**Hand-over after the visit to the integrator**

They set up assist devices for one hospital's movement laboratory and need five units a year. The product is a worn upper-limb exoskeleton: an elastic support at each shoulder and a powered elbow on each side, on a belt and vest. It is for people with weak arms who practise reaching and lifting indoors, over clothing.

**Work**
- Each elbow holds 1.5 kg in the hand, besides the forearm's own weight. It moves from 10 to 110 degrees of bend, at 180 degrees a second or more.
- The shoulder support, after carrying the device's own arm, lifts the wearer's level arm with a net moment that can be set anywhere from 4 to 5.5 N m.
- Arms reach overhead and 90 degrees out to the side.

**Wearer**
- Waist 950 to 1050 mm over clothing. Sleeved upper arm up to 90 mm across, forearm up to 80 mm.
- Upper-arm length varies by 25 mm either way, and the hold on the forearm by 15 mm.
- The left forearm carries the laboratory's electrodes: the device may touch no more than 60 mm of its length.
- At most 8 kg in all, with the arms' weight on the hips and not on the shoulders.

**Safety**
- Whatever the controller does, the motor may not push an elbow with more than 16 N m.
- With the power off, the wearer can still move his elbows.
- A stop within reach of either hand cuts both elbows. They restart only on a deliberate command.
- An arm must not spring up when its cuff is opened.

**Supply and data**
- 24 V, carried on the body, 200 W for both arms together.
- The integrator writes his own control. He needs elbow angle, elbow torque and the motion of upper arm and forearm, and must be able to unplug and change an arm's electronics on site.

## Design

## What one arm has to carry

**Elbow, forearm level.** I take the grip 0.33 m from the elbow, and 1.65 kg of forearm and hand centred at 0.17 m.
- Load: 1.5 × 9.81 × 0.33 = 4.9 N m
- Forearm and hand: 1.65 × 9.81 × 0.17 = 2.8 N m
- Bar and cuff: 0.45 × 9.81 × 0.14 = 0.6 N m

That makes 8.2 N m, at 180 degrees a second.

**Shoulder, arm level.** About 2.25 kg of hardware hangs on the right link, the heavier of the two, centred by estimate 0.313 m out: 6.9 N m. With 4 to 5.5 N m net, the support must give 10.9 to 12.4 N m.

## Four choices that fix the layout

| Choice | Option | At the brief's limits | Result |
|---|---|---|---|
| Shoulder's footing | Frame on the back | 2 × 12.4 N m tips it forward; over 300 mm of back, 83 N on chest and shoulders | Loses |
| | Upright on a ball joint at the hip | Weight goes to the belt; 12.4 / 0.52 m = 24 N at each arm steadies it | Chosen |
| Elastic element | Gas spring | Needs 145 mm of stroke, but overhead only about 80 mm is left between link and guide | Loses |
| | Rubber cord | Bends at the guide and goes on stretching behind the upright | Chosen |
| Elbow gear | One planetary stage, 10:1 | Motor of 8.2 / (10 × 0.9) = 0.9 N m | Loses |
| | Strain wave, 50:1 | 8.2 / (50 × 0.7) = 0.23 N m | Chosen |
| Torque limit | Friction clutch at the output | 14 / (2 × 0.12 × 0.025) = 2,300 N of clamping | Loses |
| | Friction clutch at the input | 0.39 / (2 × 0.12 × 0.010) = about 160 N | Chosen |

## Cords that let go when the arm hangs

The upright is a 20 mm square tube. A 13 mm ball at its foot tilts 25 degrees and turns, so the arm can swing out. The shoulder pin lies 521 mm above the ball.

The link is a rocker. Two strands of 6 mm cord pull its tail down, pass a guide and end at a turnbuckle. The pin sits in a lug 16 mm below the link's middle line, and the tail rises by 13 degrees. The cords' lever therefore changes with the arm:
- **Arm level, with the link 42 degrees above square to the upright:** 78 mm. 2 × 85 N × 0.078 = 13.3 N m, about 6.4 net.
- **On the lower stop:** 8 mm. 2 × 112 N × 0.008 = 1.8 N m, slightly less than the hardware's own weight.

Four holes in the tail, 8 mm apart, set the lift. In the innermost the lever is 57 mm: 9.7 N m, about 2.8 net. The turnbuckle trims between holes.

The link is 25 × 6.35 mm: 13.3 N m / 0.66 cm³ = 20 MPa. Two acetal bushes, each 4.9 mm long on an 8 mm pin, see 250 / (2 × 4.9 × 8) = 3 MPa. One rubber bumper stops the link both ways.

## An elbow that cannot overpower its wearer

The 0.25 N m motor gives 0.25 × 50 × 0.7 = 8.7 N m, and 2950 rpm / 50 is 350 degrees a second. Current limits on the drive board hold the peak at 12 N m.

Behind them stands a mechanical limit. A wave spring presses the wave generator between two bronze washers, and shims set the slip to 0.39 N m. That is 14 N m at the elbow when the motor drives. When the arm drives it back, the gear's losses add, and it slips at 20 to 28 N m. The current limit, too, then lets the motor push against a moving arm with 0.34 × 50 = 17 N m, and with the losses up to 17 / 0.7 = 24. So while the arm drives the motor back, the drive board must cut off at 16 × 0.7 / 50 = 0.22 N m, or 3.8 A; it does not yet. There is no holding brake.

The upper-arm cuff is screwed to the elbow bracket, so the elbow's torque closes between the two cuffs and little of it reaches the link.

The forearm's axis lies 95 mm from the output bearing. With the middle of the right cuff at its nearest, 28 / 0.117 = 239 N tilts the bearing with 23 N m. One crossed-roller bearing, 50 × 66 × 8, takes that in both directions. The same force twists the 20 × 4.76 mm forearm bar with 239 × 0.078 = 19 N m, or 18,700 / (0.28 × 20 × 4.76²) = 147 MPa between hub and slot. Hence 7075.

A steel disc with gauged spokes lies between gear and output and measures torque. An off-axis magnetic ring gives the angle. A tongue in the bar's arc slot meets rubber buffers at 3 and 125 degrees, and metal 2 degrees later.

## Fitting, and getting out again

The length slide moves 30 mm each way and the forearm cuff 20 mm. The padded bores are 100 mm (upper arm), 92 mm (right forearm) and 88 mm (left). The right forearm has a 115 mm cuff, the left one of 48 mm.

A stretched cord must not meet an open cuff. A 3 mm stow cord runs from each link round the back to a cleat on the chest. Drawn tight first, it holds the link down and the upright in. Nothing yet enforces that order, and a link let go at arm level flies up with the whole net lift. Each upper cuff therefore needs a lock that opens only while its stow cord is tight; how a helper frees the wearer in a hurry has to be worked out with it. For carrying, a plunger parks the link.

## Pieces for five units a year

Nothing here repays a mould. Flat, turned and printed shapes need only programs and simple jigs. Bracket, bar, cord guide and short cuff shell turn over or end for end to serve either arm. The yokes are handed.

| Pieces | Material | Process and what it asks |
|---|---|---|
| Upright | Aluminium 6063-T6 | Sawn tube; cross holes only |
| Link, slide, bracket, nut plates | Aluminium 6061-T6 | Laser-cut; flat outlines, holes finished in jigs |
| Forearm bar | Aluminium 7075-T6 | Laser-cut, drilled, edges chamfered |
| Hip and back plates | Aluminium 5052-H32 | Laser-cut; the back plate has two bends |
| Housing, motor plate, bearing cap | Aluminium 6061-T6 | Turned, then milled; fits that must run true share a chucking |
| Output flange, ring nut | Aluminium 7075-T6 | Turned and threaded |
| Fork, foot plug, stop block | Aluminium 6061-T6 | Milled |
| Torque disc | Alloy steel 42CrMo4 | Turned, windows milled |
| Input hub, shoulder pin | Stainless 303 | Turned |
| Clutch washers | Phosphor bronze | Laser-cut |
| Ball socket, cap, bushes | Acetal | Turned |
| Foot piece, yokes, cuff shells, guide, rocker block, board mount, cuff slider, elbow guard, cases | PETG | Printed; the shells' layers run round the arm; threads in inserts |
| Drive and power boards | FR4 | Made and soldered as circuit boards |
| Vest, belt, wraps, straps; pads | Fabric; foam | Cut flat, sewn or glued |

Bought: motor, reducer, bearing, encoder, gauges, ball studs, cords, turnbuckles, controllers, sensor modules, battery, buttons, connectors, buckles and fasteners.

## Supply, boards and leads

A 22.2 V, 3 Ah battery sits in a pack at the lower back. Two motors at 4.3 A and 1.1 A of logic make 9.7 A, too near the rating of the 10 A fuse: under lasting load a fuse is taken to about 75 per cent. It must be larger, with a main switch and plug to suit, and each arm's 10 A plug on the power board then needs a fuse of its own. The stop button on the left vest front, or either controller's watchdog, drops the motor relay and a holding relay. Only the start button pulls them in again.

Each arm's boards ride on its link. No two sockets on a drive board are alike, and power, data and stop leads plug into the closed pack from outside. Leads have loops at shoulder and elbow. Ties and clips hold the power and data leads and those to the forearm.

## Building and servicing

1. Bearing, ring nut, encoder ring and torque disc go on the flange, and this into the housing.
2. Bearing cap, flexspline and circular spline next; then the motor with the wave generator, its clutch already set on the bench.
3. Bracket, stop block, upper cuff, yoke and forearm follow.
4. Uprights get guide, plug and fork; links get their boards.
5. The harness is put together from plates, foot pieces, belt, pack and vest. Studs are captured under their caps at the hips, then uprights, links and elbows go on. Cords follow, with the arms raised, and the leads are plugged into the pack last.

For service, two screws free an elbow from its link once the link is parked, so that the cords cannot throw it up, and the elbow's leads are unplugged. The boards lift off upward.

## Check against the brief

The model that follows has neither the cuff locks nor the braking resistors yet, nor the drive board's lower current limit for braking, nor a fuse for full power; all four must be in it before a unit is released to be worn.

| Target | Verdict |
|---|---|
| 1.5 kg in each hand | By calculation 8.7 against 8.2 N m; the 6 per cent to spare hangs on the gear's efficiency, taken as 70 per cent; to be tested, and below 66 per cent the motor must be stronger |
| 10 to 110 degrees; 180 degrees/s | Met: 3 to 125; 350 |
| Net lift 4 to 5.5 N m | Estimated 2.8 to 6.4 on the right, 3.4 to 7.0 on the left; to be tested |
| Overhead; 90 degrees sideways | Met: at the link's upper stop the upper arm is 103 − 42 = 61 degrees above level, which brings the hand above the head but not the arm upright; swing to 124 |
| Waist 950 to 1050 mm | Met in girth: 900 to 1120; the seat on the hips is to be tried |
| Arm widths; length settings | Met: bores 100, 92 and 88; 30 and 20 mm each way |
| Left forearm touched over 60 mm at most | Met: 48; bar and slider stand clear of the skin |
| 8 kg, arms' weight on the hips | Met on estimate: 6.3 kg budgeted, about 7.2 by adding up the pieces, which leaves 0.8 kg for the locks and resistors; to be weighed |
| Motor's push up to 16 N m | Not yet met: up to 24 against a moving arm, until the drive board has its lower limit for braking. When the motor drives, by calculation 14 at 70 per cent efficiency; 82 per cent would bring it to 16; to be tested at each elbow |
| Elbow free without power | No holding brake; the effort, with the resistors in, is to be tested |
| Stop and restart | Met by the relay circuit; to be tested on a dummy. Reach is not shown: the button stands 60 mm left of the middle, and whether either hand gets there from its cuffs has to be worked out from the joints' ranges; if not, the box must move |
| Arm stays down | Not yet met: the stow cord holds it only if drawn first; to be tested with the lock |
| 24 V, 200 W | Voltage met as a 24 V rail, from 22.2 V nominal to 25.2 V full; 200 W not yet, until the larger fuse is in; at full power the battery lasts 67 Wh / 200 W = 20 minutes |
| Angle, torque, motion; boards changed on site | Met: a 14-bit encoder and a gauge bridge at each elbow, an inertial module on each cuff; the boards' leads are all plugged |

Trade-offs, and what is still open on them:
- Driven back, the clutch may slip above the reducer's 23 N m repeated peak, though below its 48 N m momentary limit. How many such slips it stands has to be asked of its maker.
- Without power, a raised forearm may sink, with whatever the hand holds. Contacts that close when the motor relay drops must brake each motor through resistors, with the current limited so that a stop in mid-swing holds the elbow back with no more than 16 N m; the resistors' value has to be worked out so that the forearm sinks slowly and the wearer can still move it.
- The hip plates' width is fixed, whatever the waist. The belt is 325 mm wide inside; its seat on the hips has to be tried at 950 and 1050 mm, and where it gapes the side pads must be thicker, and where it pinches the back plate must be wider.
- A forearm bent across the belly must swing out before the arm goes fully down. The helper's instructions have to put this ahead of drawing the stow cord.
- The bar's slotted stretch and the printed cuffs need a proof load at 28 N m. Before that, the stress in the slotted stretch has to be worked out with the cuff furthest out, where 15 mm of slot lies bare.

design.py (build123d, millimetres) builds the pieces and their assembly, and ends with product, the parts list, where each made piece names the folder of its shop programs. Its other words: bodies: what moves as one, the first standing still; joins: how the copies of a body hold; joints: a tree, each at 0 in the pose drawn; flexible: thin and springy; stops: copies that meet at the end of a range; couples: gears, screws, belts and cables; springs: their two ends; cables: drawn only; order: each copy with the way it comes from, and how far; show: about six seconds of the product at work; stands: false if it is held, hung or bolted down; mounted: what a wall, door or bench holds; bends: pressed aside as the other moves; yearly: how many are made in a year; spec: the ratings, loads, sizes and flows of such a product; drives: what moves each axis; tools: tool points with their payload. Part 1 of 4:

FILE: design.py
"""Bilateral upper-limb exoskeleton: elastic shoulder supports and powered elbows on a belt and vest."""

import math
from collections import defaultdict, namedtuple
from functools import cache

from build123d import *


RIGHT, LEFT = -1, 1  # the sign of y on that side; the wearer faces +x
SIDES = {RIGHT: "right", LEFT: "left"}
POSE = {  # upright forward, upright outward, arm swung outward, link below square, elbow bent, cuff slid outward
    RIGHT: dict(tilt=8, splay=7, swing=26, drop=14, flex=68, slide=12),
    LEFT: dict(tilt=7, splay=7, swing=26, drop=14, flex=67, slide=-18),
}

# Stock and standards
LEAD = 0.5  # lead-in chamfer
EDGE_BREAK = 0.3  # on the cut edges of the plates that are too long for the tumbler
PITCH = {2: 0.4, 3: 0.5, 4: 0.7, 5: 0.8, 8: 1.25}
CLEAR = {2: 2.4, 3: 3.4, 4: 4.5, 5: 5.5}
INSERT_L = {3: 5, 4: 5, 5: 8}  # heat-set inserts, in holes of d + 1
DRILL_POINT, REAM_STOCK, REAM_RUN, PIN_GRIP = 140, 0.2, 0.7, 0.02  # a pressed pin's hole is reamed so far under
LINK_T, PLATE_T, HIP_T, BACK_T = 6.35, 4.76, 3.04, 1.52
CLOTH_T, WEB_T, BELT_FOAM_T = 2, 1.5, 6
PLY = WEB_T + 0.1  # from one layer of webbing to the next
PRINT_PLAY, WASHER_T, BOARD_T = 0.3, 0.8, 1.6
TIE_W, TIE_T, TIE_POST, POWER_CABLE, DATA_CABLE, NETWORK_CABLE, STOP_LEAD, SENSOR_LEAD = 2.5, 1, 5, 5, 5, 4, 4, 2
P_CLIP_W, P_CLIP_T, CABLE_GRIP = 8, 1, 0.3  # clips and clamps close so far under their cable's diameter
BUNDLE_PITCH, BUNDLE_TIES = 4.7, [(93, 30, 300), (104, 30, 205)]  # power and network cables hang laced together ahead of the upright

# Belt and hip frame
BELT_X, BELT_Y, BELT_H, BELT_Z = 135, 172, 125, 123  # half depth, half width, height, middle
BELT_REAR_R, BELT_FRONT_R, BELT_TAPER, PAD_H = 70, 100, 45, 115
BELT_GAP = 62  # half of the front opening: the belt draws in to a girth of 900, and lets out to 1120
WEB_W, WEB_Z, ADJUSTER_X, ADJUSTER_L, LOOP_L, BUCKLE_L = 50, 135, 25, 32, 58, 70
ANCHOR_BAR, LADDER_BAR, BUCKLE_BAR, FOLD_R, FOLD_SLOPE, LIP_L, SEWN_L = -13, -1, 30, 2, 30, 8, 22  # bars that the webbing is folded round
TAIL_W, TAIL_L, TAIL_AT = 30, 160, 28  # pull tabs on the webbing's free ends, so many degrees round the front corner
RIVET_D, RIVET_HOLE, RIVET_RISE = 4, 4.2, 45
BELT_RIVET_X, FRAME_RIVET_X = -57, -117
BACK_FLANGE, BACK_BEND_R, BACK_WINDOW, BACK_WINDOW_R = 30, 2, (150, 80), 15
HIP_FRONT, HIP_REAR, HIP_TOP, HIP_BOTTOM, HIP_STEP = -47, -186, 190, 43, 90

# Vest: three flat-cut panels; the fronts lap over the back at the sides and on the shoulders
VEST_T, VEST_LAP, VEST_SEAM, VEST_FRONT, VEST_OPEN = 1.5, 15, -35, 130, 35
VEST_INSET = CLOTH_T + BELT_FOAM_T + WEB_T  # the back lies on the belt's lining
VEST_BACK, VEST_SIDE = VEST_INSET - BELT_X, BELT_Y - VEST_INSET
VEST_TAIL, VEST_HEM, VEST_ARMHOLE, VEST_BACK_R, VEST_FRONT_R = (140, 60), 186, 330, 60, 70
NECK_AT, SHOULDER_SLOPE, SHOULDER_W = (684, 72), 18, 84  # height and half width of the neck opening; the shoulder seam falls outward from it
CHEST_W, CHEST_SHIFT, CHEST_LEAN, CHEST_L, CHEST_R, COLLAR_R, BLADE_AT = 88, 35, 28, 160, 100, 70, (500, 140)
STRAP_W, CHEST_Z, CHEST_BAR, CHEST_STRAP_L, CHEST_SPARE = 25, 405, 18, 88, 55
# Stow cords: each runs from a link through an eye on its upright, across the back and round the far flank to a cleat on the chest. It hangs slack at work;
# drawn tight before the cuffs are opened, it holds the link down on its bumper and the upright in against the wearer's flank, with about 60 N
STOW_CORD, STOW_Z, STOW_EYE_Y, STOW_CLEAT_Y, STOW_TAB, STOW_RISE = 3, 314, 88, 64, (20, 24, 1.2), 3.2
STOW_HOLE, STOW_MOUTH, STOW_LINK_AT, STOW_EAR_AT, STOW_EAR_R = 4.5, 7, (85, -6), (6, 17), 6.5

# Stop box on the left vest front, where either hand reaches it; x up, z away from the wearer
STOP_BOX, STOP_BOX_AT, STOP_BUTTON_X, START_BUTTON_X, STOP_GLAND_Z = (70, 44, 34), (238, 60), 15, -19, 14
STOP_BOX_SCREWS = [(x, y) for x in (-30, 30) for y in (-17, 17)]

# Pack at the lower back; x across the wearer, y up, z away from the back
PACK_W, PACK_H, PACK_D, PACK_WALL, PACK_FLOOR = 230, 128, 42, 2.4, 1.8
PACK_SCREWS = [(x, y) for x in (-95, 95) for y in (-46, 46)]
LID_SCREWS = [(x, y) for x in (-109, 109) for y in (-58, 58)]
LID_HOLE = 3.8  # M3, with room for what two prints differ by from corner to corner
BATTERY, BATTERY_X, BATTERY_PAD, BATTERY_PAD_Y, PAD_SQUEEZE = (112, 68, 20), 48, (80, 24, 6), 14, 1.8
POWER_BOARD, POWER_AT, POWER_Z = (84, 70), (-62, -3), 7
POWER_HOLES = [(x, y) for x in (-38, 38) for y in (-31, 31)]
POWER_PLUGS = {"J1": ("XT30", 36, 14, 90), "J2": ("MF2", 0, 29, 0), "J3": ("XH3", -24, 29, 0), "J4": ("XH2", 22, 29, 0),
               "J5": ("VH2", -11, -28, 0), "J6": ("VH2", -24, -28, 0), "J7": ("XH6", 23, -29, 0), "J8": ("XH6", 4, -29, 0)}
PANEL_Z, STOP_X, SWITCH_X, JACK_X = 26, -82, -50, -24
# Every lead is plugged to the shut pack from outside; each kind has a latching socket that takes no other. Width, height, cable
PANEL_PLUGS = {"Power": (11.4, 7.6, POWER_CABLE), "Data": (12, 9, DATA_CABLE), "Stop": (12, 6, STOP_LEAD)}
ARM_SOCKET_X, SOCKET_IN, SOCKET_OUT, PLUG_OUT, BOOT_OUT, BARB = {"Data": 16, "Power": 44}, 10, 9, 18, 24, 0.6

# Foot: a 13 ball in an acetal socket, inside the red foot piece; the cap is a cup, on whose cone the stud's shank lies at BALL_TILT
BALL_D, BALL_PLAY, NECK_D, SHANK_D, BALL_TILT, LIP_SPARE = 13, 0.1, 6, 10, 25, 4  # the neck stays LIP_SPARE degrees off the cap's lip
FOOT_D, FOOT_H, CAP_TOP = 36, 21.6, 20
FOOT_BACK, FOOT_WALL, FOOT_WALL_TOP = 23, 10, 14
FOOT_SCREWS = [(x, z) for x in (-13, 13) for z in (-15, 7)]
FOOT_X, FOOT_Y, FOOT_Z = -165, BELT_Y + HIP_T + FOOT_BACK, 74
SOCKET_D, SOCKET_H, DRAIN_D, CAP_SKIRT, CAP_PCD, CONE_FROM = 18, 10, 6, 1.6, 27, 6
STUD_COLLAR, STUD_THREAD = 30, 12
FOOT_INWARD, FOOT_TURN = -10, (-22, 98)

# Upright; z along it from the ball's centre
TUBE, TUBE_WALL, TUBE_R = 20, 1.5, 1
TUBE_FROM, TUBE_TO, PIVOT_Z, PIVOT_BACK = 38, 454, 521, 32
SPIGOT, SPIGOT_R, SPIGOT_L = TUBE - 2 * TUBE_WALL - 0.2, 2, 28
PLUG_SCREW_Z, CABLE_SCREW_Z, FORK_SCREWS_Z = 58, 125, (433, 447)
CORD_D, CORD_BACK, CORD_HALF, LUG_R = 6, 32, 5, 7
GUIDE_TOP, GUIDE_H, GUIDE_WALL, GUIDE_SCREW_X, UPRIGHT_TIE_Z = 374, 14, 3.6, 18, 331
GUIDE_PLAY, GUIDE_SLIT = 0.5, 2  # the collar has play fore and aft, where it is stiff; its two jaws spring over the tube's flanks
TENSIONER_TOP, TENSIONER_EYE = 137, 9  # middle of the wire that the cord passes under, and its radius
FORK_R, FORK_SLOT, FORK_FLOOR, FORK_NECK, PIN_D, PIN_PLAY = 13, 10.4, 457, 470, 8, 0.02
CLIP_D, CLIP_T, PIN_END = 6, 0.7, 2  # DIN 6799 clips
BUSH_D, BUSH_GRIP, BUSH_FLANGE_D, BUSH_FLANGE_T, BUSH_L, BUSH_PLAY = 10, 0.08, 25, 1.9, 3, 0.1
BUMPER_D, BUMPER_PIN, BUMPER_X = 12, 5, 20  # ahead of the pivot
# For carrying and for work on the cords, an index plunger in the fork is let off its rest; it drops into the link, and parks it
PARK_R, PARK_DROP, PARK_HOLE, PLUNGER_PIN, PLUNGER_STROKE = 18, 40, 5.1, 5, 5
PLUNGER_D, PLUNGER_PITCH, PLUNGER_THREAD, PLUNGER_H = 8, 0.75, 6, 6

# Upper link; x along it from where its tail turns up. The pivot lies in a lug below, so that the cords pull almost through it when the arm hangs.
LINK_PIVOT, TAIL_ROOT, HEEL_X, LINK_TAPER = (-8, -16), -48, -47, 60
LINK_H, LINK_L, LINK_HUB_R, TAIL_H, TAIL_LENGTH, TAIL_RISE = 25, 245, 24, 16, 94, 13
DROP_MAX, LIFT_MAX = 56, 90 + TAIL_RISE  # the wearer's arm hangs at 40 to 50, and swings back beyond it
BESIDE_TRUNK = 50
BLOCK_W, BLOCK_NOTCH = 58, 26
BLOCK_SIDE = [(-102, 12), (-77, 12), (-53, -23), (-61, -48), (-86, -48)]
EYE_X, EYE_Y, EYE_BORE, EYE_WIRE, EYE_SHANK = -84, 22, 8.2, 2, 56
EYE_HOLES = [EYE_X + 8 * k for k in range(4)]  # block and bolt move along the tail to set the lift; the tensioner trims between holes
SPACER_D, SPACER_L, SPACER_Y = 8, 8, 20
CLAMP_SCREWS_X, SLIDE_TRAVEL, SLIDE_H, SLIDE_FROM = (212, 238), 30, 21, 174
MOUNT_L, MOUNT_W, MOUNT_X, MOUNT_Z, MOUNT_FLOOR, MOUNT_SPINE, MOUNT_RIM = 154, 80, 202, 11, 2.4, 16, 19
MOUNT_SCREWS_X, MOUNT_WALL, MOUNT_TIE_X, MOUNT_TIE_Z = (146, 196), 1.8, {RIGHT: 182, LEFT: 140}, 15.5
DRIVE_BOARD, DRIVE_Z, STANDOFF_H = (146, 72), 21, 20
CONTROLLER, CONTROLLER_AT, HEADER_AT, HEADER_WAYS = (100, 54), (-20, 9), (-20, 4), 14
STANDOFFS = [(CONTROLLER_AT[0] + x, CONTROLLER_AT[1] + y) for x in (-46, 46) for y in (-22, 22)]
DRIVE_SCREWS = [(68, -31), (68, 31)]
# A family of plugs for each supply, and no two alike: XT30 motor rail, XH 24 V logic, ZH 3.3 V, PH 5 V, VH phases
DRIVE_PLUGS = {"J1": ("XT30", -62, -28, 0), "J2": ("XH6", -45.5, -29, 0), "J3": ("ZH5", -29, -29, 0), "J4": ("ZH6", -14, -29, 0),
               "J5": ("PH7", 4, -29, 0), "J6": ("PH6", 24, -29, 0), "J7": ("VH3", 50, -28, 0)}
PLUG_KINDS = {"ZH": (1.5, 3, 3.5, 5.6, 0.73), "PH": (2, 3.9, 4.5, 8, 0.75), "XH": (2.5, 4.9, 5.8, 10, 0.95),  # pitch, ends, depth, mated height, pin hole
              "VH": (3.96, 4, 8.6, 16, 1.7), "XT": (5, 5.2, 5.2, 16, 1.8), "MF": (5.5, 4.1, 5.4, 23, 1.4)}

# Yoke and elbow bracket of the right arm; the left ones are mirrored
ELBOW_AT, ELBOW_ROLL, ELBOW_PITCH = (350, 16, -84), 27, 25
YOKE_X, YOKE_L, YOKE_BOTTOM, POST_L, POST_W, POSTS_Y = 290, 28, -17, 24, 18, (-15, 29)
YOKE_SCREWS, YOKE_GRIP = [(283, 3.5), (297, -3.5)], 9
SLEEVE_D, SLEEVE_HEAD_D, SLEEVE_HEAD_T = 7, 9, 1  # the screws clamp metal sleeves to the slide, and the yoke hangs on these
POST_SCREWS = [(-68.5, -18), (-68.5, 32)]
RING_D, BRACKET_KNEE, BRACKET_R = 110, (-108, -16), 14
# The axes of both cuffs meet the elbow's axis at ARM_Z; the upper one is turned by ARM_YAW, toward the wearer's shoulder
ARM_Z, ARM_YAW, UPPER_CUFF_AT = -96, 22, 148

# Elbow drive; z along the axis, from the bracket's outer face
HOUSING_D, HOUSING_H, PLATE_H, MOTOR_D, MOTOR_H = 100, 36, 4, 70, 30
PLATE_PCD, PLATE_SCREWS = 86, 8
FLEX_MIN, FLEX_MAX, BUFFER_GIVE, RATIO = 1, 127, 2, 50  # metal meets metal at these angles, and the buffers so many degrees before
# The stop lies so that its slot is symmetric about the forearm bar, which therefore has no wrong face; it stands midway between two of the housing's ribs.
STOP_TURN, RIB_TURN = 180 + ARM_YAW - (FLEX_MIN + FLEX_MAX) / 2, 360 / PLATE_SCREWS
HOUSING_TURN = STOP_TURN - 2.5 * RIB_TURN
NOSE_D, NOSE_L, BRACKET_PCD, BRACKET_RIBS = 80, 6, 90, (0, 1, 3, 6)  # unevenly spaced, so that the stop block fits only the first two
STOP_IN, STOP_T, STOP_EAR, STOP_HALF, STOP_NOTCH, STOP_TONGUE, STOP_SLOT = 40.5, 9, 4, 30, 9.5, (6.6, 9), 8
BUFFER_D, BUFFER_H, BUFFER_STEM, BUFFER_BARB = 14, 4, 5, 0.6
LEAD_CLIP_AT = 90
BEARING_D, BEARING_BORE, BEARING_W, BEARING_Z, NIP = 66, 50, 8, -5, 0.15  # crossed roller, 50 x 66 x 8; the cap stands NIP off its seat
BEARING_TOP = BEARING_Z + BEARING_W
COLLAR_D, RING_NUT_D, RING_NUT_T, RING_NUT_PITCH, RING_NUT_PIN, RELIEF_D, RELIEF_Z = 56, 58, 4.3, 1, 2, 48.5, (-5.3, -3.8)
CHAMBER_D, WEB_BORE, WEB_LOW, MOUTH_D = 61, 47, 11, 62
POCKET_IN, POCKET_OUT, POCKET_FLOOR, POCKET_R, RIB = 34, 48, 4, 5, 9
COVER_PCD, COVER_BORE, COVER_LOW = 73, 60, -9.5
SPLINE_D, SPLINE_PCD, SPLINE_Z, SPLINE_H = 60, 54, 18, 5  # strain-wave set, size 17
SPLINE_TOP = SPLINE_Z + SPLINE_H
CUP_D, CUP_Z, CUP_BOSS_D, CUP_BOSS_T, CUP_BORE, CUP_PCD = 43, 10.5, 27, 2, 11, 19
WAVE_BORE, HUB_D, HUB_FLATS, HUB_FLOOR, HUB_TOP, SET_SCREW_Z = 15, 22, 13, 24, 34, 29.7  # the motor's shaft bottoms on HUB_FLOOR
# Slip clutch: a wave spring of 200 N/mm holds the wave generator between two greased bronze washers, with about 160 N. Shims of 0 to 1.1 set it on the bench
# to 0.39 N m, just over the motor's peak of 0.34. The elbow then slips at 14 N m when the motor drives, and at 20 to 28 when the arm drives it back
CLUTCH_D, CLUTCH_T, CLUTCH_PLAY, SHIM_T, END_WASHER_D, END_WASHER_T = 25, 0.91, 0.2, 0.5, 20, 1
SPRING_D, SPRING_BORE, SPRING_T, SPRING_FITTED, SPRING_WAVES = 24, 17, 0.9, 2.6, 3
SHAFT_D, SHAFT_FLAT, MOTOR_PILOT, MOTOR_PCD, MOTOR_TURN, MOTOR_TAB, MOTOR_TAB_R = 8, 3.5, 22, 40, 135, 22.5, 41
SEAL_CORD, SEAL_GLAND, SEAL_GROOVE, SEAL_Z, SKIRT_H, SKIRT_BORE = 1.5, 1.15, 2, 33.2, 5, 54
MOTOR_SEAL, FLANGE_SEAL, GAUGE_LEAD = 50, 22, 1.5  # bores of two O-rings that no screw hole passes by
DISC_D, DISC_T, DISC_PCD, DISC_BORE, SPOKE_R, SPOKE_L, SPOKE_W = 51, 3.7, 44, 6, 16.25, 4.5, 2.5
DISC_Z, DISC_RECESS, DISC_PLAY = 4.3, 1.5, 0.02  # the disc lies flat on the flange, centred in a recess
FLANGE_BORE, FLANGE_ROOM, BAR_PCD, DOWEL_D, DOWEL_IN, DOWEL_SLIP, DOWEL_HOLE, ENCODER_BORE, ENCODER_H = 18, 37, 36, 3, 4, 0.03, 3.1, 48, 4
READER_SCREWS, READER_T = [(35, -7), (35, 7)], 3

# Forearm; x along the bar from the elbow axis
BAR_Z, BAR_L, BAR_W = -15.5, 250, 20
BAR_HUB_D, BAR_HOLE, BAR_WINDOW_W, BAR_WINDOW_TURNS = 108, 12, 11, (82, 120, 158)
GUARD_H, GUARD_WALL, GUARD_PCD, GUARD_BOSS = 6, 1.2, 61, 9  # a dish shuts the stop, the screws and the gauge lead's plug off from the wearer's elbow
GAUGE_TURN, GAUGE_PLUG, GAUGE_PLUG_R, GAUGE_CLIP_R = -25, (10, 7, 4), 28, 44  # the gauge lead's way under it
SLOT_X, SLIDER_L, SLIDER_W, SLIDER_T, CUFF_TRAVEL = 146, 80, 28, 2.4, 20
TONGUE_W, TONGUE_L, SLIDER_PLAY, SLIDER_DRAW, WIDE_WASHER_D, WIDE_WASHER_T = 9, 30, 0.25, 0.56, 15, 1.2

# Cuffs; x along the arm, angles from +z toward the side that the elbow bends to
SHELL_HALF, SHELL_EDGE_R, SEAT_ROOT_R, SEAT_ROOT_W, SENSOR_AT, CUFF_GAP_AT, CUFF_GAP = 50, 1.5, 10, 7, 38, 200, 36
STRAP_LAP, STRAP_PLAY = 80, 0.6  # degrees that a strap closes over itself, and its room in the shell's tunnels
Cuff = namedtuple("Cuff", "r length wall foam back straps roof")  # back: from the cuff's middle to its two screws; roof: over the nut plate
CUFFS = {"Long": Cuff(64, 115, 4.2, 16, 9, (-40, 40), 5.2),  # right forearm
         "Narrow": Cuff(52, 48, 5.4, 6, 0, (0,), 5.2),  # left forearm
         "Short": Cuff(58, 54, 5.4, 6, 0, (0,), 3.2)}  # upper arms
CUFF_SEATS = {"Long": BAR_Z - PLATE_T - ARM_Z, "Narrow": BAR_Z - PLATE_T - ARM_Z, "Short": -PLATE_T - ARM_Z}
CUFF_SCREWS, NUT_PLATE, NUT_PLATE_R, SENSOR_SEAT, SENSOR_SCREWS = 20, (32, 20, LINK_T), 2, 8.4, 38
SENSOR_CASE, SENSOR_LID, SENSOR_ROOM, MODULE_T = (60, 26, 15.6), (46, 26, 4), (30, 20, 13), 2.4
SENSOR_WAYS = {"ZH5": (4.5, SENSOR_LEAD), "ZH4": (-4.5, GAUGE_LEAD)}  # the module's sockets for the bus and for the gauge: y, lead
SENSOR_WAY_Z = SENSOR_CASE[2] - SENSOR_ROOM[2] + MODULE_T + PLUG_KINDS["ZH"][2] / 2

UP, DOWN = (0, 0, 1), (0, 0, -1)
ON = (Align.CENTER, Align.CENTER, Align.MIN)
UNDER = (Align.CENTER, Align.CENTER, Align.MAX)


def sin(degrees):
    return math.sin(math.radians(degrees))


def cos(degrees):
    return math.cos(math.radians(degrees))


def polar(r, degrees):
    return r * cos(degrees), r * sin(degrees)


def circle_of(pcd, count, start=0):
    return [polar(pcd / 2, start + 360 * k / count) for k in range(count)]


def pair(spacing):
    return [(-spacing / 2, 0), (spacing / 2, 0)]


def at_height(points, z, down=False):
    """Places on a face at z that looks up, or down."""
    return [Pos(x, y, z) * Rot(180 * down, 0, 0) for x, y in points]


def on_flank(points, y, way):
    """Places (x, z) on a face at y that looks along +y (way 1) or -y (way -1)."""
    return [Pos(x, y, z) * Rot(-90 * way, 0, 0) for x, z in points]


def section(points):
    """The half section (r, z) of a round piece; (r, z, radius) is reached by an arc, bulging right of the way if positive."""
    edges = []
    for a, b in zip(points, points[1:] + points[:1]):
        p, q = Vector(a[0], 0, a[1]), Vector(b[0], 0, b[1])
        if len(b) == 2:
            edges.append(Edge.make_line(p, q))
        else:
            rise = b[2] - math.copysign(math.sqrt(b[2] ** 2 - (q - p).length ** 2 / 4), b[2])
            edges.append(Edge.make_three_point_arc(p, (p + q) / 2 + Vector(q.Z - p.Z, 0, p.X - q.X).normalized() * rise, q))
    return Face(Wire(edges))


def ring_section(bore, d, z0, z1, c=0.3):
    a, b = bore / 2, d / 2
    inner = [(a + c, z1), (a, z1 - c), (a, z0 + c), (a + c, z0)] if bore else [(0, z1), (0, z0)]
    return section([(b - c, z0), (b, z0 + c), (b, z1 - c), (b - c, z1), *inner])


def wrapped(circles):
    """The face that a string pulled anticlockwise round circles (x, y, r) encloses; a negative r is a hollow corner."""
    lines = []
    for (x0, y0, r0), (x1, y1, r1) in zip(circles, circles[1:] + circles[:1]):
        out = math.degrees(math.atan2(y1 - y0, x1 - x0) - math.acos((r0 - r1) / math.hypot(x1 - x0, y1 - y0)))
        lines.append((Vector(x0, y0) + Vector(polar(r0, out)), Vector(x1, y1) + Vector(polar(r1, out))))
    edges = []
    for (a, b), (c, _), (_, _, r) in zip(lines, lines[1:] + lines[:1], circles[1:] + circles[:1]):
        edges += [Edge.make_line(a, b)] + ([Edge.make_tangent_arc(b, b - a, c)] if r else [])
    return Face(Wire(edges))


def blind_hole(d, core, depth, drilled):
    """A hole down from z = 0 that is tapped or reamed to depth, and drilled deeper."""
    point = core / 2 / math.tan(math.radians(DRILL_POINT / 2))
    return Solid.revolve(section([(0, 0), (0, -drilled - point), (core / 2, -drilled), (core / 2, -depth), (d / 2, -depth), (d / 2, 0)]), 360, Axis.Z)


def tap_depths(d, engaged):
    return engaged + 2 * PITCH[d], engaged + 5 * PITCH[d]


def tap_drill(d):
    return round(d - PITCH[d] + 0.001, 1)


def tapped(d, engaged):
    return blind_hole(d, tap_drill(d), *tap_depths(d, engaged))


def pin_hole(d, depth):
    return blind_hole(d - PIN_GRIP, d - REAM_STOCK, depth, depth + REAM_RUN)


def seal_groove(bore, z):
    """For an O-ring of this bore, from z upward."""
    return Solid.revolve(section([(bore / 2, z), (bore / 2 + SEAL_GROOVE, z), (bore / 2 + SEAL_GROOVE, z + SEAL_GLAND), (bore / 2, z + SEAL_GLAND)]), 360, Axis.Z)


def insert_hole(d, more=2):
    return Solid.make_cylinder((d + 1) / 2, INSERT_L[d] + more, Plane((0, 0, -INSERT_L[d] - more)))


# A strip starts at the origin along +x; legs are lengths of flat, and bends (angle, inside radius), which go up if the angle is positive.
def strip_places(legs, t):
    """The place of the strip's underside at the start of each leg, and at its end."""
    places = [Location()]
    for leg in legs:
        if isinstance(leg, tuple):
            centre = leg[1] + t if leg[0] > 0 else -leg[1]
            places.append(places[-1] * Pos(0, 0, centre) * Rot(0, -leg[0], 0) * Pos(0, 0, -centre))
        else:
            places.append(places[-1] * Pos(leg, 0, 0))
    return places


def strip_section(legs, t):
    places, sides = strip_places(legs, t), []
    for z in (0, t):
        points = [(p * Pos(0, 0, z)).position for p in places]
        sides.append([Edge.make_tangent_arc(a, Plane(p).x_dir, b) if isinstance(leg, tuple) else Edge.make_line(a, b)
                      for leg, p, a, b in zip(legs, places, points, points[1:])])
    ends = [Edge.make_line(p.position, (p * Pos(0, 0, t)).position) for p in (places[0], places[-1])]
    return Face(Wire(sides[0] + sides[1] + ends))


def strip_edges(legs, width):
    """Both edges of a strip at the start of each leg, and at its end; a strip that tapers lists them in place of a width."""
    return width if isinstance(width, list) else [(-width / 2, width / 2)] * (len(legs) + 1)


def fold(length):
    """Legs that take webbing up round a bar, and lay so much of it back on itself."""
    slope = ((2 * FOLD_R + WEB_T) * cos(FOLD_SLOPE) - PLY) / sin(FOLD_SLOPE)
    return [(180 + FOLD_SLOPE, FOLD_R), slope, (-FOLD_SLOPE, FOLD_R), length]


def waist_legs(inset, t):
    """Round the waist from the front opening, so far inside the belt's outer face."""
    front, rear = (90, BELT_FRONT_R - inset - t), (90, BELT_REAR_R - inset - t)
    half = [BELT_Y - BELT_FRONT_R - BELT_GAP, front, 2 * BELT_X - BELT_FRONT_R - BELT_REAR_R, rear]
    return [*half, 2 * (BELT_Y - BELT_REAR_R), *half[::-1]]


def waist_edges(height):
    """The lower edge rises along each side."""
    front, back = (-height / 2, height / 2 - BELT_TAPER), (-height / 2, height / 2)
    return [front] * 3 + [back] * 4 + [front] * 3


def waist_holes(d):
    """Leg, place along and across it, and size of the holes for the hip rivets and the pack's screws."""
    side = BELT_RIVET_X + BELT_X - BELT_REAR_R
    holes = [(4, BELT_Y - BELT_REAR_R + x, y, d) for x, y in PACK_SCREWS]
    return holes + [(leg, along, y, d) for leg, along in ((2, 2 * BELT_X - BELT_FRONT_R - BELT_REAR_R - side), (6, side)) for y in (-RIVET_RISE, RIVET_RISE)]


BACK_LEG = BACK_FLANGE - BACK_BEND_R - BACK_T
BACK_WEB = 2 * (BELT_Y - BACK_BEND_R - BACK_T)
BACK_RIVET = BACK_FLANGE - (FRAME_RIVET_X + BELT_X + BACK_T)
FOLD_RUN = -strip_places(fold(0), WEB_T)[-1].position.X
WEB_SIDE = BELT_X - BELT_FRONT_R - ADJUSTER_X - LADDER_BAR
TAIL_TURN = math.degrees(TAIL_W / BELT_FRONT_R)
STRIPS = {  # legs, thickness, width, corner radius, holes
    "belt": (waist_legs(0, CLOTH_T), CLOTH_T, waist_edges(BELT_H), 8, waist_holes(CLEAR[4])),
    "belt_pad": (waist_legs(CLOTH_T, BELT_FOAM_T), BELT_FOAM_T, waist_edges(PAD_H), 8, waist_holes(10)),
    "belt_lining": (waist_legs(CLOTH_T + BELT_FOAM_T, WEB_T), WEB_T, waist_edges(PAD_H), 8, waist_holes(10)[:len(PACK_SCREWS)]),
    # From its free end back through the ladder-lock, forward over the belt, and round the buckle's bar, where it is sewn to itself
    "belt_webbing": ([(TAIL_AT + TAIL_TURN, BELT_FRONT_R + PLY), *fold(WEB_SIDE - FOLD_RUN)[::-1], WEB_SIDE, (-90, BELT_FRONT_R),
                      BELT_Y - BELT_FRONT_R - BUCKLE_BAR, *fold(SEWN_L)], WEB_T, WEB_W, 0, []),
    "adjuster_loop": ([LOOP_L, *fold(SEWN_L)], WEB_T, WEB_W, 0, []),
    "strap_tail": ([(TAIL_TURN, BELT_FRONT_R + PLY + WEB_T)], WEB_T, TAIL_L, 0, []),
    "chest_strap": ([CHEST_STRAP_L, *fold(CHEST_SPARE)], WEB_T, STRAP_W, 2, []),
    "back_plate": ([BACK_LEG, (90, BACK_BEND_R), BACK_WEB, (90, BACK_BEND_R), BACK_LEG], BACK_T, BELT_H, 6,
                   [(2, BACK_WEB / 2 + x, y, CLEAR[4]) for x, y in PACK_SCREWS]
                   + [(leg, along, y, RIVET_HOLE) for leg, along in ((0, BACK_RIVET), (4, BACK_LEG - BACK_RIVET)) for y in (-RIVET_RISE, RIVET_RISE)]),
}
for kind, cuff in CUFFS.items():
    STRIPS[kind.lower() + "_wrap"] = ([(360 - CUFF_GAP, cuff.r - CLOTH_T)], CLOTH_T, cuff.length, 0, [])
    STRIPS[kind.lower() + "_pad"] = ([(360 - CUFF_GAP, cuff.r - CLOTH_T - cuff.foam)], cuff.foam, cuff.length, 0, [])
    # A quarter of the way round the wrap, over the shell, and on over its own start
    STRIPS[kind.lower() + "_strap"] = ([(88, cuff.r), cuff.wall, (180, cuff.r), cuff.wall + 3 * PLY, (90, cuff.r - 2 * PLY), 2 * PLY,
                                        (STRAP_LAP, cuff.r + PLY)], WEB_T, STRAP_W, 0, [])


# A vest panel lies with x up the wearer and z toward him; it is a flat, and flaps (place on the flat, legs, edges) that are bent round him.
def side_flap(way, half, radius, reach):
    legs, height = [(90, radius), reach + VEST_LAP / 2 - radius - VEST_T], VEST_ARMHOLE - VEST_HEM
    return Pos(VEST_HEM + height / 2, way * (half - radius - VEST_T)) * Rot(0, 0, 90 * way), legs, strip_edges(legs, height)


def shoulder_flap(way, bends, edges, reach, below=0):
    top = strip_places(bends, VEST_T)[-1].position
    place = Pos(NECK_AT[0], way * NECK_AT[1]) * Rot(0, 0, way * SHOULDER_SLOPE) * Pos(-top.X - below, 0)
    return place, [*bends, reach + VEST_LAP / 2 - top.Z], [tuple(sorted(way * y for y in edge)) for edge in edges]


def flap_root(flap):
    place, _, edges = flap
    return [tuple((place * Pos(0, y)).position)[:2] for y in edges[0]]


def vest_back():
    """Corners of the flat, flaps and holes."""
    reach = VEST_SEAM - VEST_BACK
    sides = [side_flap(way, VEST_SIDE, VEST_BACK_R, reach) for way in (1, -1)]
    shoulders = [shoulder_flap(way, [(90, COLLAR_R)], [(0, SHOULDER_W)] * 3, reach, VEST_T) for way in (1, -1)]
    half = [VEST_TAIL, *flap_root(sides[0])[::-1], BLADE_AT, *flap_root(shoulders[0])[::-1]]
    return [(x, -y) for x, y in half] + half[::-1], sides + shoulders, []


def vest_front(s):
    reach = VEST_FRONT - VEST_SEAM
    side = side_flap(s, VEST_SIDE + VEST_T, VEST_FRONT_R, reach)
    shoulder = shoulder_flap(s, [(CHEST_LEAN, CHEST_R), CHEST_L, (90 - CHEST_LEAN, COLLAR_R)], [(CHEST_SHIFT, CHEST_SHIFT + CHEST_W)] * 2 + [(0, SHOULDER_W)] * 3, reach)
    first, second = (shoulder, side)[::s]
    holes = [(STOP_BOX_AT[0] + x, STOP_BOX_AT[1] + y) for x, y in STOP_BOX_SCREWS] if s == LEFT else []
    return [(VEST_HEM, s * VEST_OPEN), *flap_root(first), *flap_root(second)], [side, shoulder], holes


# Half sections of the turned pieces, anticlockwise from the lower end of the bore
SEAT_R = (BALL_D + BALL_PLAY) / 2
CAP_LIP = polar(SEAT_R, 90 - BALL_TILT - math.degrees(math.asin(NECK_D / 2 / SEAT_R)) - LIP_SPARE)
CAP_CONE = [((SHANK_D / 2 + z * sin(BALL_TILT)) / cos(BALL_TILT), z) for z in (CAP_TOP, CONE_FROM)]
SOCKET = [(DRAIN_D / 2, -SOCKET_H), (SOCKET_D / 2 - LEAD, -SOCKET_H), (SOCKET_D / 2, LEAD - SOCKET_H), (SOCKET_D / 2, -0.3), (SOCKET_D / 2 - 0.3, 0),
          (SEAT_R, 0), (DRAIN_D / 2, -math.sqrt(SEAT_R ** 2 - DRAIN_D ** 2 / 4), -SEAT_R)]
SOCKET_CAP = [(SOCKET_D / 2 + 0.35, -CAP_SKIRT), (FOOT_D / 2, -CAP_SKIRT), (FOOT_D / 2, CAP_TOP - LEAD), (FOOT_D / 2 - LEAD, CAP_TOP),
              *CAP_CONE, CAP_LIP, (SEAT_R, 0, -SEAT_R),
              (SOCKET_D / 2 + 0.05, 0), (SOCKET_D / 2 + 0.05, 0.3 - CAP_SKIRT)]
BUSH_R, BUSH_IN = (BUSH_D + BUSH_GRIP) / 2, (PIN_D + BUSH_PLAY) / 2
BUSH = [(BUSH_IN, -BUSH_L), (BUSH_R - 0.3, -BUSH_L), (BUSH_R, LEAD - BUSH_L), (BUSH_R, 0), (BUSH_FLANGE_D / 2, 0),
        (BUSH_FLANGE_D / 2, BUSH_FLANGE_T - LEAD), (BUSH_FLANGE_D / 2 - LEAD, BUSH_FLANGE_T), (BUSH_IN + 0.3, BUSH_FLANGE_T), (BUSH_IN, BUSH_FLANGE_T - 0.3)]
PIN_R, PIN_GROOVE = (PIN_D - PIN_PLAY) / 2, (TUBE / 2 + 0.1, TUBE / 2 + 0.1 + CLIP_T + 0.05)
PIN_HALF = [(PIN_R, PIN_GROOVE[0]), (CLIP_D / 2, PIN_GROOVE[0]), (CLIP_D / 2, PIN_GROOVE[1]), (PIN_R, PIN_GROOVE[1]),
            (PIN_R, PIN_GROOVE[1] + PIN_END - LEAD), (PIN_R - LEAD, PIN_GROOVE[1] + PIN_END), (0, PIN_GROOVE[1] + PIN_END)]
SHOULDER_PIN = [(r, -z) for r, z in PIN_HALF[::-1]] + PIN_HALF
HOUSING = [(BEARING_D / 2 + LEAD, -NOSE_L), (NOSE_D / 2 - LEAD, -NOSE_L), (NOSE_D / 2, LEAD - NOSE_L), (NOSE_D / 2, 0),
           (HOUSING_D / 2 - LEAD, 0), (HOUSING_D / 2, LEAD), (HOUSING_D / 2, HOUSING_H - LEAD), (HOUSING_D / 2 - LEAD, HOUSING_H),
           (MOUTH_D / 2 + 0.6, HOUSING_H), (MOUTH_D / 2, HOUSING_H - 1.4), (MOUTH_D / 2, SPLINE_TOP + 1), (SPLINE_D / 2, SPLINE_TOP),
           (SPLINE_D / 2, SPLINE_Z), (WEB_BORE / 2, SPLINE_Z), (WEB_BORE / 2, WEB_LOW), (CHAMBER_D / 2, WEB_LOW),
           (CHAMBER_D / 2, BEARING_TOP), (BEARING_D / 2, BEARING_TOP), (BEARING_D / 2, LEAD - NOSE_L)]
PLATE_TOP, SKIRT_R, SKIRT_Z = HOUSING_H + PLATE_H, MOUTH_D / 2 - 0.02, HOUSING_H - SKIRT_H
SEAL_R, SEAL_EDGES = MOUTH_D / 2 - SEAL_GLAND, (SEAL_Z - SEAL_GROOVE / 2, SEAL_Z + SEAL_GROOVE / 2)
MOTOR_PLATE = [(SKIRT_BORE / 2, SKIRT_Z), (SKIRT_R - LEAD, SKIRT_Z), (SKIRT_R, SKIRT_Z + LEAD), (SKIRT_R, SEAL_EDGES[0]), (SEAL_R, SEAL_EDGES[0]),
               (SEAL_R, SEAL_EDGES[1]), (SKIRT_R, SEAL_EDGES[1]), (SKIRT_R, HOUSING_H), (HOUSING_D / 2 - LEAD, HOUSING_H), (HOUSING_D / 2, HOUSING_H + LEAD),
               (HOUSING_D / 2, PLATE_TOP - 1), (HOUSING_D / 2 - 1, PLATE_TOP), (MOTOR_PILOT / 2 + LEAD, PLATE_TOP),
               (MOTOR_PILOT / 2, PLATE_TOP - LEAD), (MOTOR_PILOT / 2, HOUSING_H), (SKIRT_BORE / 2, HOUSING_H)]
LIP_R, COVER_FACE = BEARING_D / 2 - 0.02, -NOSE_L - NIP
BEARING_CAP = [(COVER_BORE / 2 + LEAD, COVER_LOW), (NOSE_D / 2 - LEAD, COVER_LOW), (NOSE_D / 2, COVER_LOW + LEAD), (NOSE_D / 2, COVER_FACE),
               (LIP_R, COVER_FACE), (LIP_R, BEARING_Z - 0.3), (LIP_R - 0.3, BEARING_Z), (COVER_BORE / 2, BEARING_Z), (COVER_BORE / 2, COVER_LOW + LEAD)]
FLANGE_TOP, NECK_R, JOURNAL_R, RING_NUT_Z = DISC_Z + DISC_RECESS, ENCODER_BORE / 2 - 0.03, BEARING_BORE / 2, BEARING_Z - RING_NUT_T
OUTPUT_FLANGE = [(FLANGE_BORE / 2 + LEAD, BAR_Z), (NECK_R - LEAD, BAR_Z), (NECK_R, BAR_Z + LEAD), (NECK_R, COVER_LOW), (JOURNAL_R - LEAD, COVER_LOW),
                 (JOURNAL_R, COVER_LOW + LEAD), (JOURNAL_R, RELIEF_Z[0]), (RELIEF_D / 2, RELIEF_Z[0]), (RELIEF_D / 2, RELIEF_Z[1]), (JOURNAL_R, RELIEF_Z[1]),
                 (JOURNAL_R, BEARING_TOP), (COLLAR_D / 2, BEARING_TOP), (COLLAR_D / 2, FLANGE_TOP - 0.3), (COLLAR_D / 2 - 0.3, FLANGE_TOP),
                 (DISC_D / 2 + 0.3, FLANGE_TOP), (DISC_D / 2, FLANGE_TOP - 0.3), (DISC_D / 2, DISC_Z),
                 (FLANGE_ROOM / 2, DISC_Z), (FLANGE_ROOM / 2, 0), (FLANGE_BORE / 2, 0), (FLANGE_BORE / 2, BAR_Z + LEAD)]
RING_NUT = [(JOURNAL_R, RING_NUT_Z), (RING_NUT_D / 2 - 0.3, RING_NUT_Z), (RING_NUT_D / 2, RING_NUT_Z + 0.3), (RING_NUT_D / 2, BEARING_Z - 1),
            (COLLAR_D / 2, BEARING_Z), (JOURNAL_R, BEARING_Z)]
DISC_TOP, DISC_R, PILOT_R = DISC_Z + DISC_T, (DISC_D - DISC_PLAY) / 2, CUP_BORE / 2 - 0.01
TORQUE_DISC = [(DISC_BORE / 2, DISC_Z), (DISC_R - 0.3, DISC_Z), (DISC_R, DISC_Z + 0.3), (DISC_R, DISC_TOP - LEAD),
               (DISC_R - LEAD, DISC_TOP), (CUP_BOSS_D / 2, DISC_TOP), (CUP_BOSS_D / 2, CUP_Z), (PILOT_R, CUP_Z), (PILOT_R, CUP_Z + 1.2),
               (PILOT_R - 0.3, CUP_Z + 1.5), (DISC_BORE / 2, CUP_Z + 1.5)]
HUB_R, HUB_PILOT_R = WAVE_BORE / 2 - 0.025, (SPRING_BORE - CLUTCH_PLAY) / 2  # the wave generator centres itself within its play
HUB_LOW, CLUTCH_TOP = SPLINE_Z - CLUTCH_T, SPLINE_TOP + CLUTCH_T
HUB_STEP, HUB_SEAT = CLUTCH_TOP + 1, CLUTCH_TOP + SPRING_FITTED + SHIM_T
INPUT_HUB = [(2, HUB_LOW), (HUB_R - 0.2, HUB_LOW), (HUB_R, HUB_LOW + 0.2), (HUB_R, HUB_STEP), (HUB_PILOT_R - 0.3, HUB_STEP), (HUB_PILOT_R, HUB_STEP + 0.3),
             (HUB_PILOT_R, HUB_SEAT), (HUB_D / 2, HUB_SEAT), (HUB_D / 2, HUB_TOP - LEAD), (HUB_D / 2 - LEAD, HUB_TOP),
             (SHAFT_D / 2 + LEAD, HUB_TOP), (SHAFT_D / 2, HUB_TOP - LEAD), (SHAFT_D / 2, HUB_FLOOR), (2, HUB_FLOOR)]

# Hole circles
CAP_HOLES = circle_of(CAP_PCD, 4, 45)
PLATE_HOLES = circle_of(PLATE_PCD, PLATE_SCREWS)
BRACKET_HOLES = [polar(BRACKET_PCD / 2, rib * RIB_TURN) for rib in BRACKET_RIBS]
STOP_HOLES = [polar(BRACKET_PCD / 2, way * RIB_TURN / 2) for way in SIDES]
GUARD_HOLES = circle_of(GUARD_PCD, 3, 60)
COVER_HOLES = circle_of(COVER_PCD, PLATE_SCREWS, 180 / PLATE_SCREWS)
SPLINE_HOLES = circle_of(SPLINE_PCD, 6)
CUP_HOLES = circle_of(CUP_PCD, 6, 15)  # the screws' tips pass between the arms of the gauge foil
RING_NUT_HOLES = circle_of((RING_NUT_D + BEARING_BORE) / 2, 2)
MOTOR_HOLES = circle_of(MOTOR_PCD, 4, 45)
DISC_HOLES, DISC_DOWELS = circle_of(DISC_PCD, 6, 30), circle_of(DISC_PCD, 2)
BAR_HOLES, BAR_DOWELS = circle_of(BAR_PCD, 4, 45), circle_of(BAR_PCD, 2)
ENGAGED = {"plate": 6, "bracket": 11.5, "disc": 6.5, "bar": 7.5, "stud": STUD_THREAD, "mount": 6.5}

# One bumper stops both ways: the link's lower edge meets it as the arm drops, the heel under its tail as the arm rises.
BUMPER_DOWN = ((LINK_H + BUMPER_D) / 2 + LINK_PIVOT[1] + BUMPER_X * sin(DROP_MAX)) / cos(DROP_MAX)
BUMPER_AT = (BUMPER_X - PIVOT_BACK, PIVOT_Z - BUMPER_DOWN)
TAIL, LUG = Rot(0, TAIL_RISE, 0), Pos(LINK_PIVOT[0], 0, LINK_PIVOT[1])
HEEL_Z = (TAIL.inverse() * LUG).position.Z - BUMPER_X + BUMPER_D / 2
PARK_AT = tuple(a + b for a, b in zip(LINK_PIVOT, polar(PARK_R, PARK_DROP)))
PLUNGER_AT = (PARK_R - PIVOT_BACK, PIVOT_Z)
ELBOW = {s: Pos(ELBOW_AT[0], -s * ELBOW_AT[1], ELBOW_AT[2]) * Rot(-s * ELBOW_ROLL, 0, 0) * Rot(0, ELBOW_PITCH, 0) for s in SIDES}


# ---------------------------------------------------------------- harness

def band(legs, t, edges):
    with BuildPart() as cloth:
        for leg, place, (low, high), (next_low, next_high) in zip(legs, strip_places(legs, t), edges, edges[1:]):
            if isinstance(leg, tuple):
                extrude(place * Pos(0, low, 0) * strip_section([leg], t), high - low, dir=Plane(place).y_dir)
            else:
                with BuildSketch(Plane(place)):
                    Polygon((0, low), (leg, next_low), (leg, next_high), (0, high), align=None)
                extrude(amount=t)
    return cloth.part


@cache
def strip(name):
    legs, t, width, corner, holes = STRIPS[name]
    places, edges = strip_places(legs, t), strip_edges(legs, width)
    with BuildPart() as piece:
        add(band(legs, t, edges))
        if corner:
            tips = [(places[end] * Pos(0, y, t / 2)).position for end in (0, -1) for y in edges[end]]
            fillet([e for e in piece.edges() if any((e.center() - tip).length < 0.01 for tip in tips)], corner)
        for leg, along, across, d in holes:
            with Locations(places[leg] * Pos(along, across, 0)):
                Cylinder(d / 2, t, align=ON, mode=Mode.SUBTRACT)
    return piece.part


def make_belt():
    return strip("belt")


def make_belt_pad():
    return strip("belt_pad")


def make_belt_lining():
    return strip("belt_lining")


def make_belt_webbing():
    return strip("belt_webbing")


def make_adjuster_loop():
    return strip("adjuster_loop")


def make_strap_tail():
    return strip("strap_tail")


def make_chest_strap():
    return strip("chest_strap")


def make_back_plate():
    legs, t, width, corner, _ = STRIPS["back_plate"]
    with BuildPart() as plate:
        add(strip("back_plate"))
        rim = plate.edges().filter_by(lambda e: abs(e.center().Y) > width / 2 - corner or e.center().Z > BACK_FLANGE - corner)
        chamfer(rim.filter_by(lambda e: e.length > t + EDGE_BREAK), EDGE_BREAK)
        with BuildSketch(Plane(strip_places(legs, t)[2] * Pos(BACK_WEB / 2, 0, 0))):
            RectangleRounded(*BACK_WINDOW, BACK_WINDOW_R)
        extrude(amount=t, mode=Mode.SUBTRACT)
    return plate.part


@cache
def make_hip_plate():
    """Its rear corner is cut down, so that the upright can lean in behind the back."""
    with BuildPart() as plate:
        with BuildSketch() as flat:
            Polygon((HIP_REAR, HIP_BOTTOM), (HIP_FRONT - 25, HIP_BOTTOM), (HIP_FRONT, HIP_BOTTOM + 17), (HIP_FRONT, HIP_TOP),
                    (-BELT_X - BACK_T, HIP_TOP), (-BELT_X - BACK_T, HIP_STEP), (HIP_REAR, HIP_STEP), align=None)
            fillet(flat.vertices(), 8)
            with Locations(*[(x, BELT_Z + z) for x in (BELT_RIVET_X, FRAME_RIVET_X) for z in (-RIVET_RISE, RIVET_RISE)]):
                Circle(RIVET_HOLE / 2, mode=Mode.SUBTRACT)
            with Locations(*[(FOOT_X + x, FOOT_Z + z) for x, z in FOOT_SCREWS]):
                Circle(CLEAR[4] / 2, mode=Mode.SUBTRACT)
        extrude(amount=HIP_T)
    return plate.part


def vest_panel(corners, flaps, holes):
    with BuildPart() as panel:
        with BuildSketch():
            Polygon(*corners, align=None)
            for hole in holes:
                with Locations(hole):
                    Circle(CLEAR[3] / 2, mode=Mode.SUBTRACT)
        extrude(amount=VEST_T)
        for place, legs, edges in flaps:
            add(place * band(legs, VEST_T, edges))
    return panel.part


def make_vest_back():
    return vest_panel(*vest_back())


def make_right_vest_front():
    return vest_panel(*vest_front(RIGHT))


def make_left_vest_front():
    return vest_panel(*vest_front(LEFT))


def stop_box_gland():
    return on_flank([(0, STOP_GLAND_Z)], -STOP_BOX[1] / 2, -1)[0]


def make_stop_box():
    length, width, depth = STOP_BOX
    with BuildPart() as box:
        with BuildSketch():
            RectangleRounded(length, width, 5)
        extrude(amount=depth)
        chamfer(box.faces().sort_by(Axis.Z)[-1].edges(), 1)
        with BuildSketch():
            RectangleRounded(length - 2 * PACK_WALL, width - 2 * PACK_WALL, 5 - PACK_WALL)
            with Locations(*STOP_BOX_SCREWS):
                Circle(4.4, mode=Mode.SUBTRACT)
        extrude(amount=depth - PACK_WALL, mode=Mode.SUBTRACT)
        with Locations(*at_height(STOP_BOX_SCREWS, 0, down=True)):
            add(insert_hole(3), mode=Mode.SUBTRACT)
        for place, d in ((Pos(STOP_BUTTON_X, 0, depth), 16.4), (Pos(START_BUTTON_X, 0, depth), 12.4), (stop_box_gland(), 12.4)):
            with Locations(place):
                Cylinder(d / 2, PACK_WALL, align=UNDER, mode=Mode.SUBTRACT)
    return box.part

def make_stop_box_lid():
    """Lies inside the vest, and clamps the cloth to the box."""
    with BuildPart() as lid:
        with BuildSketch():
            RectangleRounded(STOP_BOX[0] + 4, STOP_BOX[1] + 4, 7)
        extrude(amount=PACK_WALL)
        chamfer(lid.faces().sort_by(Axis.Z)[-1].edges(), 1)
        with Locations(*at_height(STOP_BOX_SCREWS, PACK_WALL)):
            CounterSinkHole(CLEAR[3] / 2, SCREW_HEADS["ISO10642"][3][0] / 2, counter_sink_angle=90)
    return lid.part


# ---------------------------------------------------------------- pack

def pack_wall(x, way, z):
    """A place on the outside of the pack's top (way 1) or bottom wall."""
    return on_flank([(x, z)], way * PACK_H / 2, way)[0]


def panel_spots(kind):
    """For the right arm first, then the left."""
    return [pack_wall(STOP_X, 1, PANEL_Z) * Rot(0, 0, 180)] if kind == "Stop" else [pack_wall(-s * ARM_SOCKET_X[kind], -1, PANEL_Z) for s in SIDES]


def power_board_holes():
    return [(POWER_AT[0] + x, POWER_AT[1] + y) for x, y in POWER_HOLES]


def make_pack_case():
    with BuildPart() as case:
        with BuildSketch():
            RectangleRounded(PACK_W, PACK_H, 8)
        extrude(amount=PACK_D)
        with BuildSketch(Plane.XY.offset(PACK_FLOOR)):
            RectangleRounded(PACK_W - 2 * PACK_WALL, PACK_H - 2 * PACK_WALL, 8 - PACK_WALL)
        extrude(amount=PACK_D, mode=Mode.SUBTRACT)
        for points, d, height in ((LID_SCREWS, 9.6, PACK_D), (PACK_SCREWS, 11, 9), (power_board_holes(), 8.4, POWER_Z)):
            with Locations(*points):
                Cylinder(d / 2, height, align=ON)
        with BuildSketch(Plane.XY.offset(PACK_FLOOR)):  # a fence round the battery
            with Locations((BATTERY_X, 0)):
                Rectangle(BATTERY[0] + 4.8, BATTERY[1] + 4.8)
                Rectangle(BATTERY[0] + 1.2, BATTERY[1] + 1.2, mode=Mode.SUBTRACT)
        extrude(amount=8)
        with Locations(*at_height(LID_SCREWS, PACK_D)):
            add(insert_hole(3), mode=Mode.SUBTRACT)
        with Locations(*at_height(power_board_holes(), POWER_Z)):
            add(insert_hole(3, 0.8), mode=Mode.SUBTRACT)
        with Locations(*at_height(PACK_SCREWS, 0, down=True)):
            add(insert_hole(4), mode=Mode.SUBTRACT)
        for kind, (width, height, _) in PANEL_PLUGS.items():
            with Locations(*panel_spots(kind)):
                Box(width + 4 + PRINT_PLAY, height + PRINT_PLAY, PACK_WALL, align=UNDER, mode=Mode.SUBTRACT)
        with Locations(pack_wall(JACK_X, 1, PANEL_Z)):
            Cylinder(4.2, PACK_WALL, align=UNDER, mode=Mode.SUBTRACT)
        with Locations(pack_wall(SWITCH_X, 1, PANEL_Z)):  # cut-out of a 19 x 13 rocker switch
            Box(12.8, 19.1, PACK_WALL, align=UNDER, mode=Mode.SUBTRACT)
    return case.part


def make_pack_lid():
    with BuildPart() as lid:
        with BuildSketch():
            RectangleRounded(PACK_W, PACK_H, 8)
            with Locations(*LID_SCREWS):
                Circle(LID_HOLE / 2, mode=Mode.SUBTRACT)
        extrude(amount=PACK_FLOOR)
        with BuildSketch():  # a lip that finds the case
            RectangleRounded(PACK_W - 2 * PACK_WALL - 0.6, PACK_H - 2 * PACK_WALL - 0.6, 27)
            RectangleRounded(PACK_W - 2 * PACK_WALL - 4.2, PACK_H - 2 * PACK_WALL - 4.2, 25.2, mode=Mode.SUBTRACT)
        extrude(amount=-2.4)
        with BuildSketch():  # ribs that hold the battery down through its pad
            with Locations((BATTERY_X, BATTERY_PAD_Y)):
                Rectangle(BATTERY_PAD[0] - 6, BATTERY_PAD[1] - 6)
                Rectangle(BATTERY_PAD[0] - 10.8, BATTERY_PAD[1] - 10.8, mode=Mode.SUBTRACT)
        extrude(amount=PACK_FLOOR + BATTERY[2] + BATTERY_PAD[2] - PAD_SQUEEZE - PACK_D)
    return lid.part


def make_battery_pad():
    with BuildPart() as pad:
        with BuildSketch():
            RectangleRounded(*BATTERY_PAD[:2], 3)
        extrude(amount=BATTERY_PAD[2])
    return pad.part


def plug_ways(kind):
    return 2 if kind == "XT30" else int(kind[2:])


def bare_board(size, holes, plugs):
    with BuildPart() as board:
        with BuildSketch():
            RectangleRounded(*size, 2)
            with Locations(*holes):
                Circle(1.6, mode=Mode.SUBTRACT)
            for kind, x, y, turn in plugs.values():
                pitch, *_, drill = PLUG_KINDS[kind[:2]]
                with Locations(Pos(x, y) * Rot(0, 0, turn)), GridLocations(pitch, 0, plug_ways(kind), 1):
                    Circle(drill / 2, mode=Mode.SUBTRACT)
        extrude(amount=BOARD_T)
    return board.part


def make_power_board():
    return bare_board(POWER_BOARD, POWER_HOLES, POWER_PLUGS)


# ---------------------------------------------------------------- foot and upright

@cache
def make_foot_piece():
    """Its back wall rises behind the cap, so that four screws hold it to the hip plate against a leaning arm."""
    with BuildPart() as foot:
        with BuildSketch(Plane.XY.offset(-FOOT_H)):
            Circle(FOOT_D / 2)
            Rectangle(FOOT_D, FOOT_BACK, align=(Align.CENTER, Align.MIN))
        extrude(amount=FOOT_H - CAP_SKIRT)
        chamfer(foot.faces().sort_by(Axis.Z)[0].edges(), 1)
        with BuildSketch(Plane.XY.offset(-CAP_SKIRT)):
            with Locations((0, FOOT_BACK - FOOT_WALL / 2)):
                Rectangle(FOOT_D, FOOT_WALL)
            Circle(FOOT_D / 2 + 2 * PRINT_PLAY, mode=Mode.SUBTRACT)
        extrude(amount=FOOT_WALL_TOP + CAP_SKIRT)
        Cylinder(SOCKET_D / 2 + 0.1, SOCKET_H, align=UNDER, mode=Mode.SUBTRACT)
        Hole(DRAIN_D / 2)
        with Locations(*CAP_HOLES):
            Hole(CLEAR[3] / 2)
        with Locations(*on_flank(FOOT_SCREWS, FOOT_BACK, 1)):
            add(insert_hole(4, 0.8), mode=Mode.SUBTRACT)
    return foot.part


@cache
def make_ball_socket():
    with BuildPart() as socket:
        revolve(section(SOCKET), Axis.Z)
    return socket.part


@cache
def make_socket_cap():
    with BuildPart() as cap:
        revolve(section(SOCKET_CAP), Axis.Z)
        with Locations(*at_height(CAP_HOLES, -CAP_SKIRT, down=True)):
            add(insert_hole(3), mode=Mode.SUBTRACT)
    return cap.part


def spigot(z, way):
    """Enters the upright's tube from z, upward or downward."""
    with BuildPart() as end:
        with BuildSketch(Plane.XY.offset(z)):
            RectangleRounded(SPIGOT, SPIGOT, SPIGOT_R)
        extrude(amount=way * SPIGOT_L)
        chamfer(end.faces().sort_by(Axis.Z)[-(way > 0)].edges(), LEAD)
    return end.part


def plug_outline():
    c = TUBE / 2 - TUBE_R
    return wrapped([(c, -c, TUBE_R), (c, c, TUBE_R), (-c, c, TUBE_R), (-CORD_BACK, 0, LUG_R), (-c, -c, TUBE_R)])


@cache
def make_foot_plug():
    with BuildPart() as plug:
        with BuildSketch(Plane.XY.offset(STUD_COLLAR)):
            add(plug_outline())
            with Locations((-CORD_BACK, 0)):  # M5 for the tensioner
                Circle(2.5, mode=Mode.SUBTRACT)
        extrude(amount=TUBE_FROM - STUD_COLLAR)
        add(spigot(TUBE_FROM, 1))
        with Locations(*at_height([(0, 0)], STUD_COLLAR, down=True)):
            add(tapped(8, ENGAGED["stud"]), mode=Mode.SUBTRACT)
        with Locations(*on_flank([(0, PLUG_SCREW_Z)], 0, 1)):
            Cylinder(2, TUBE, mode=Mode.SUBTRACT)
    return plug.part
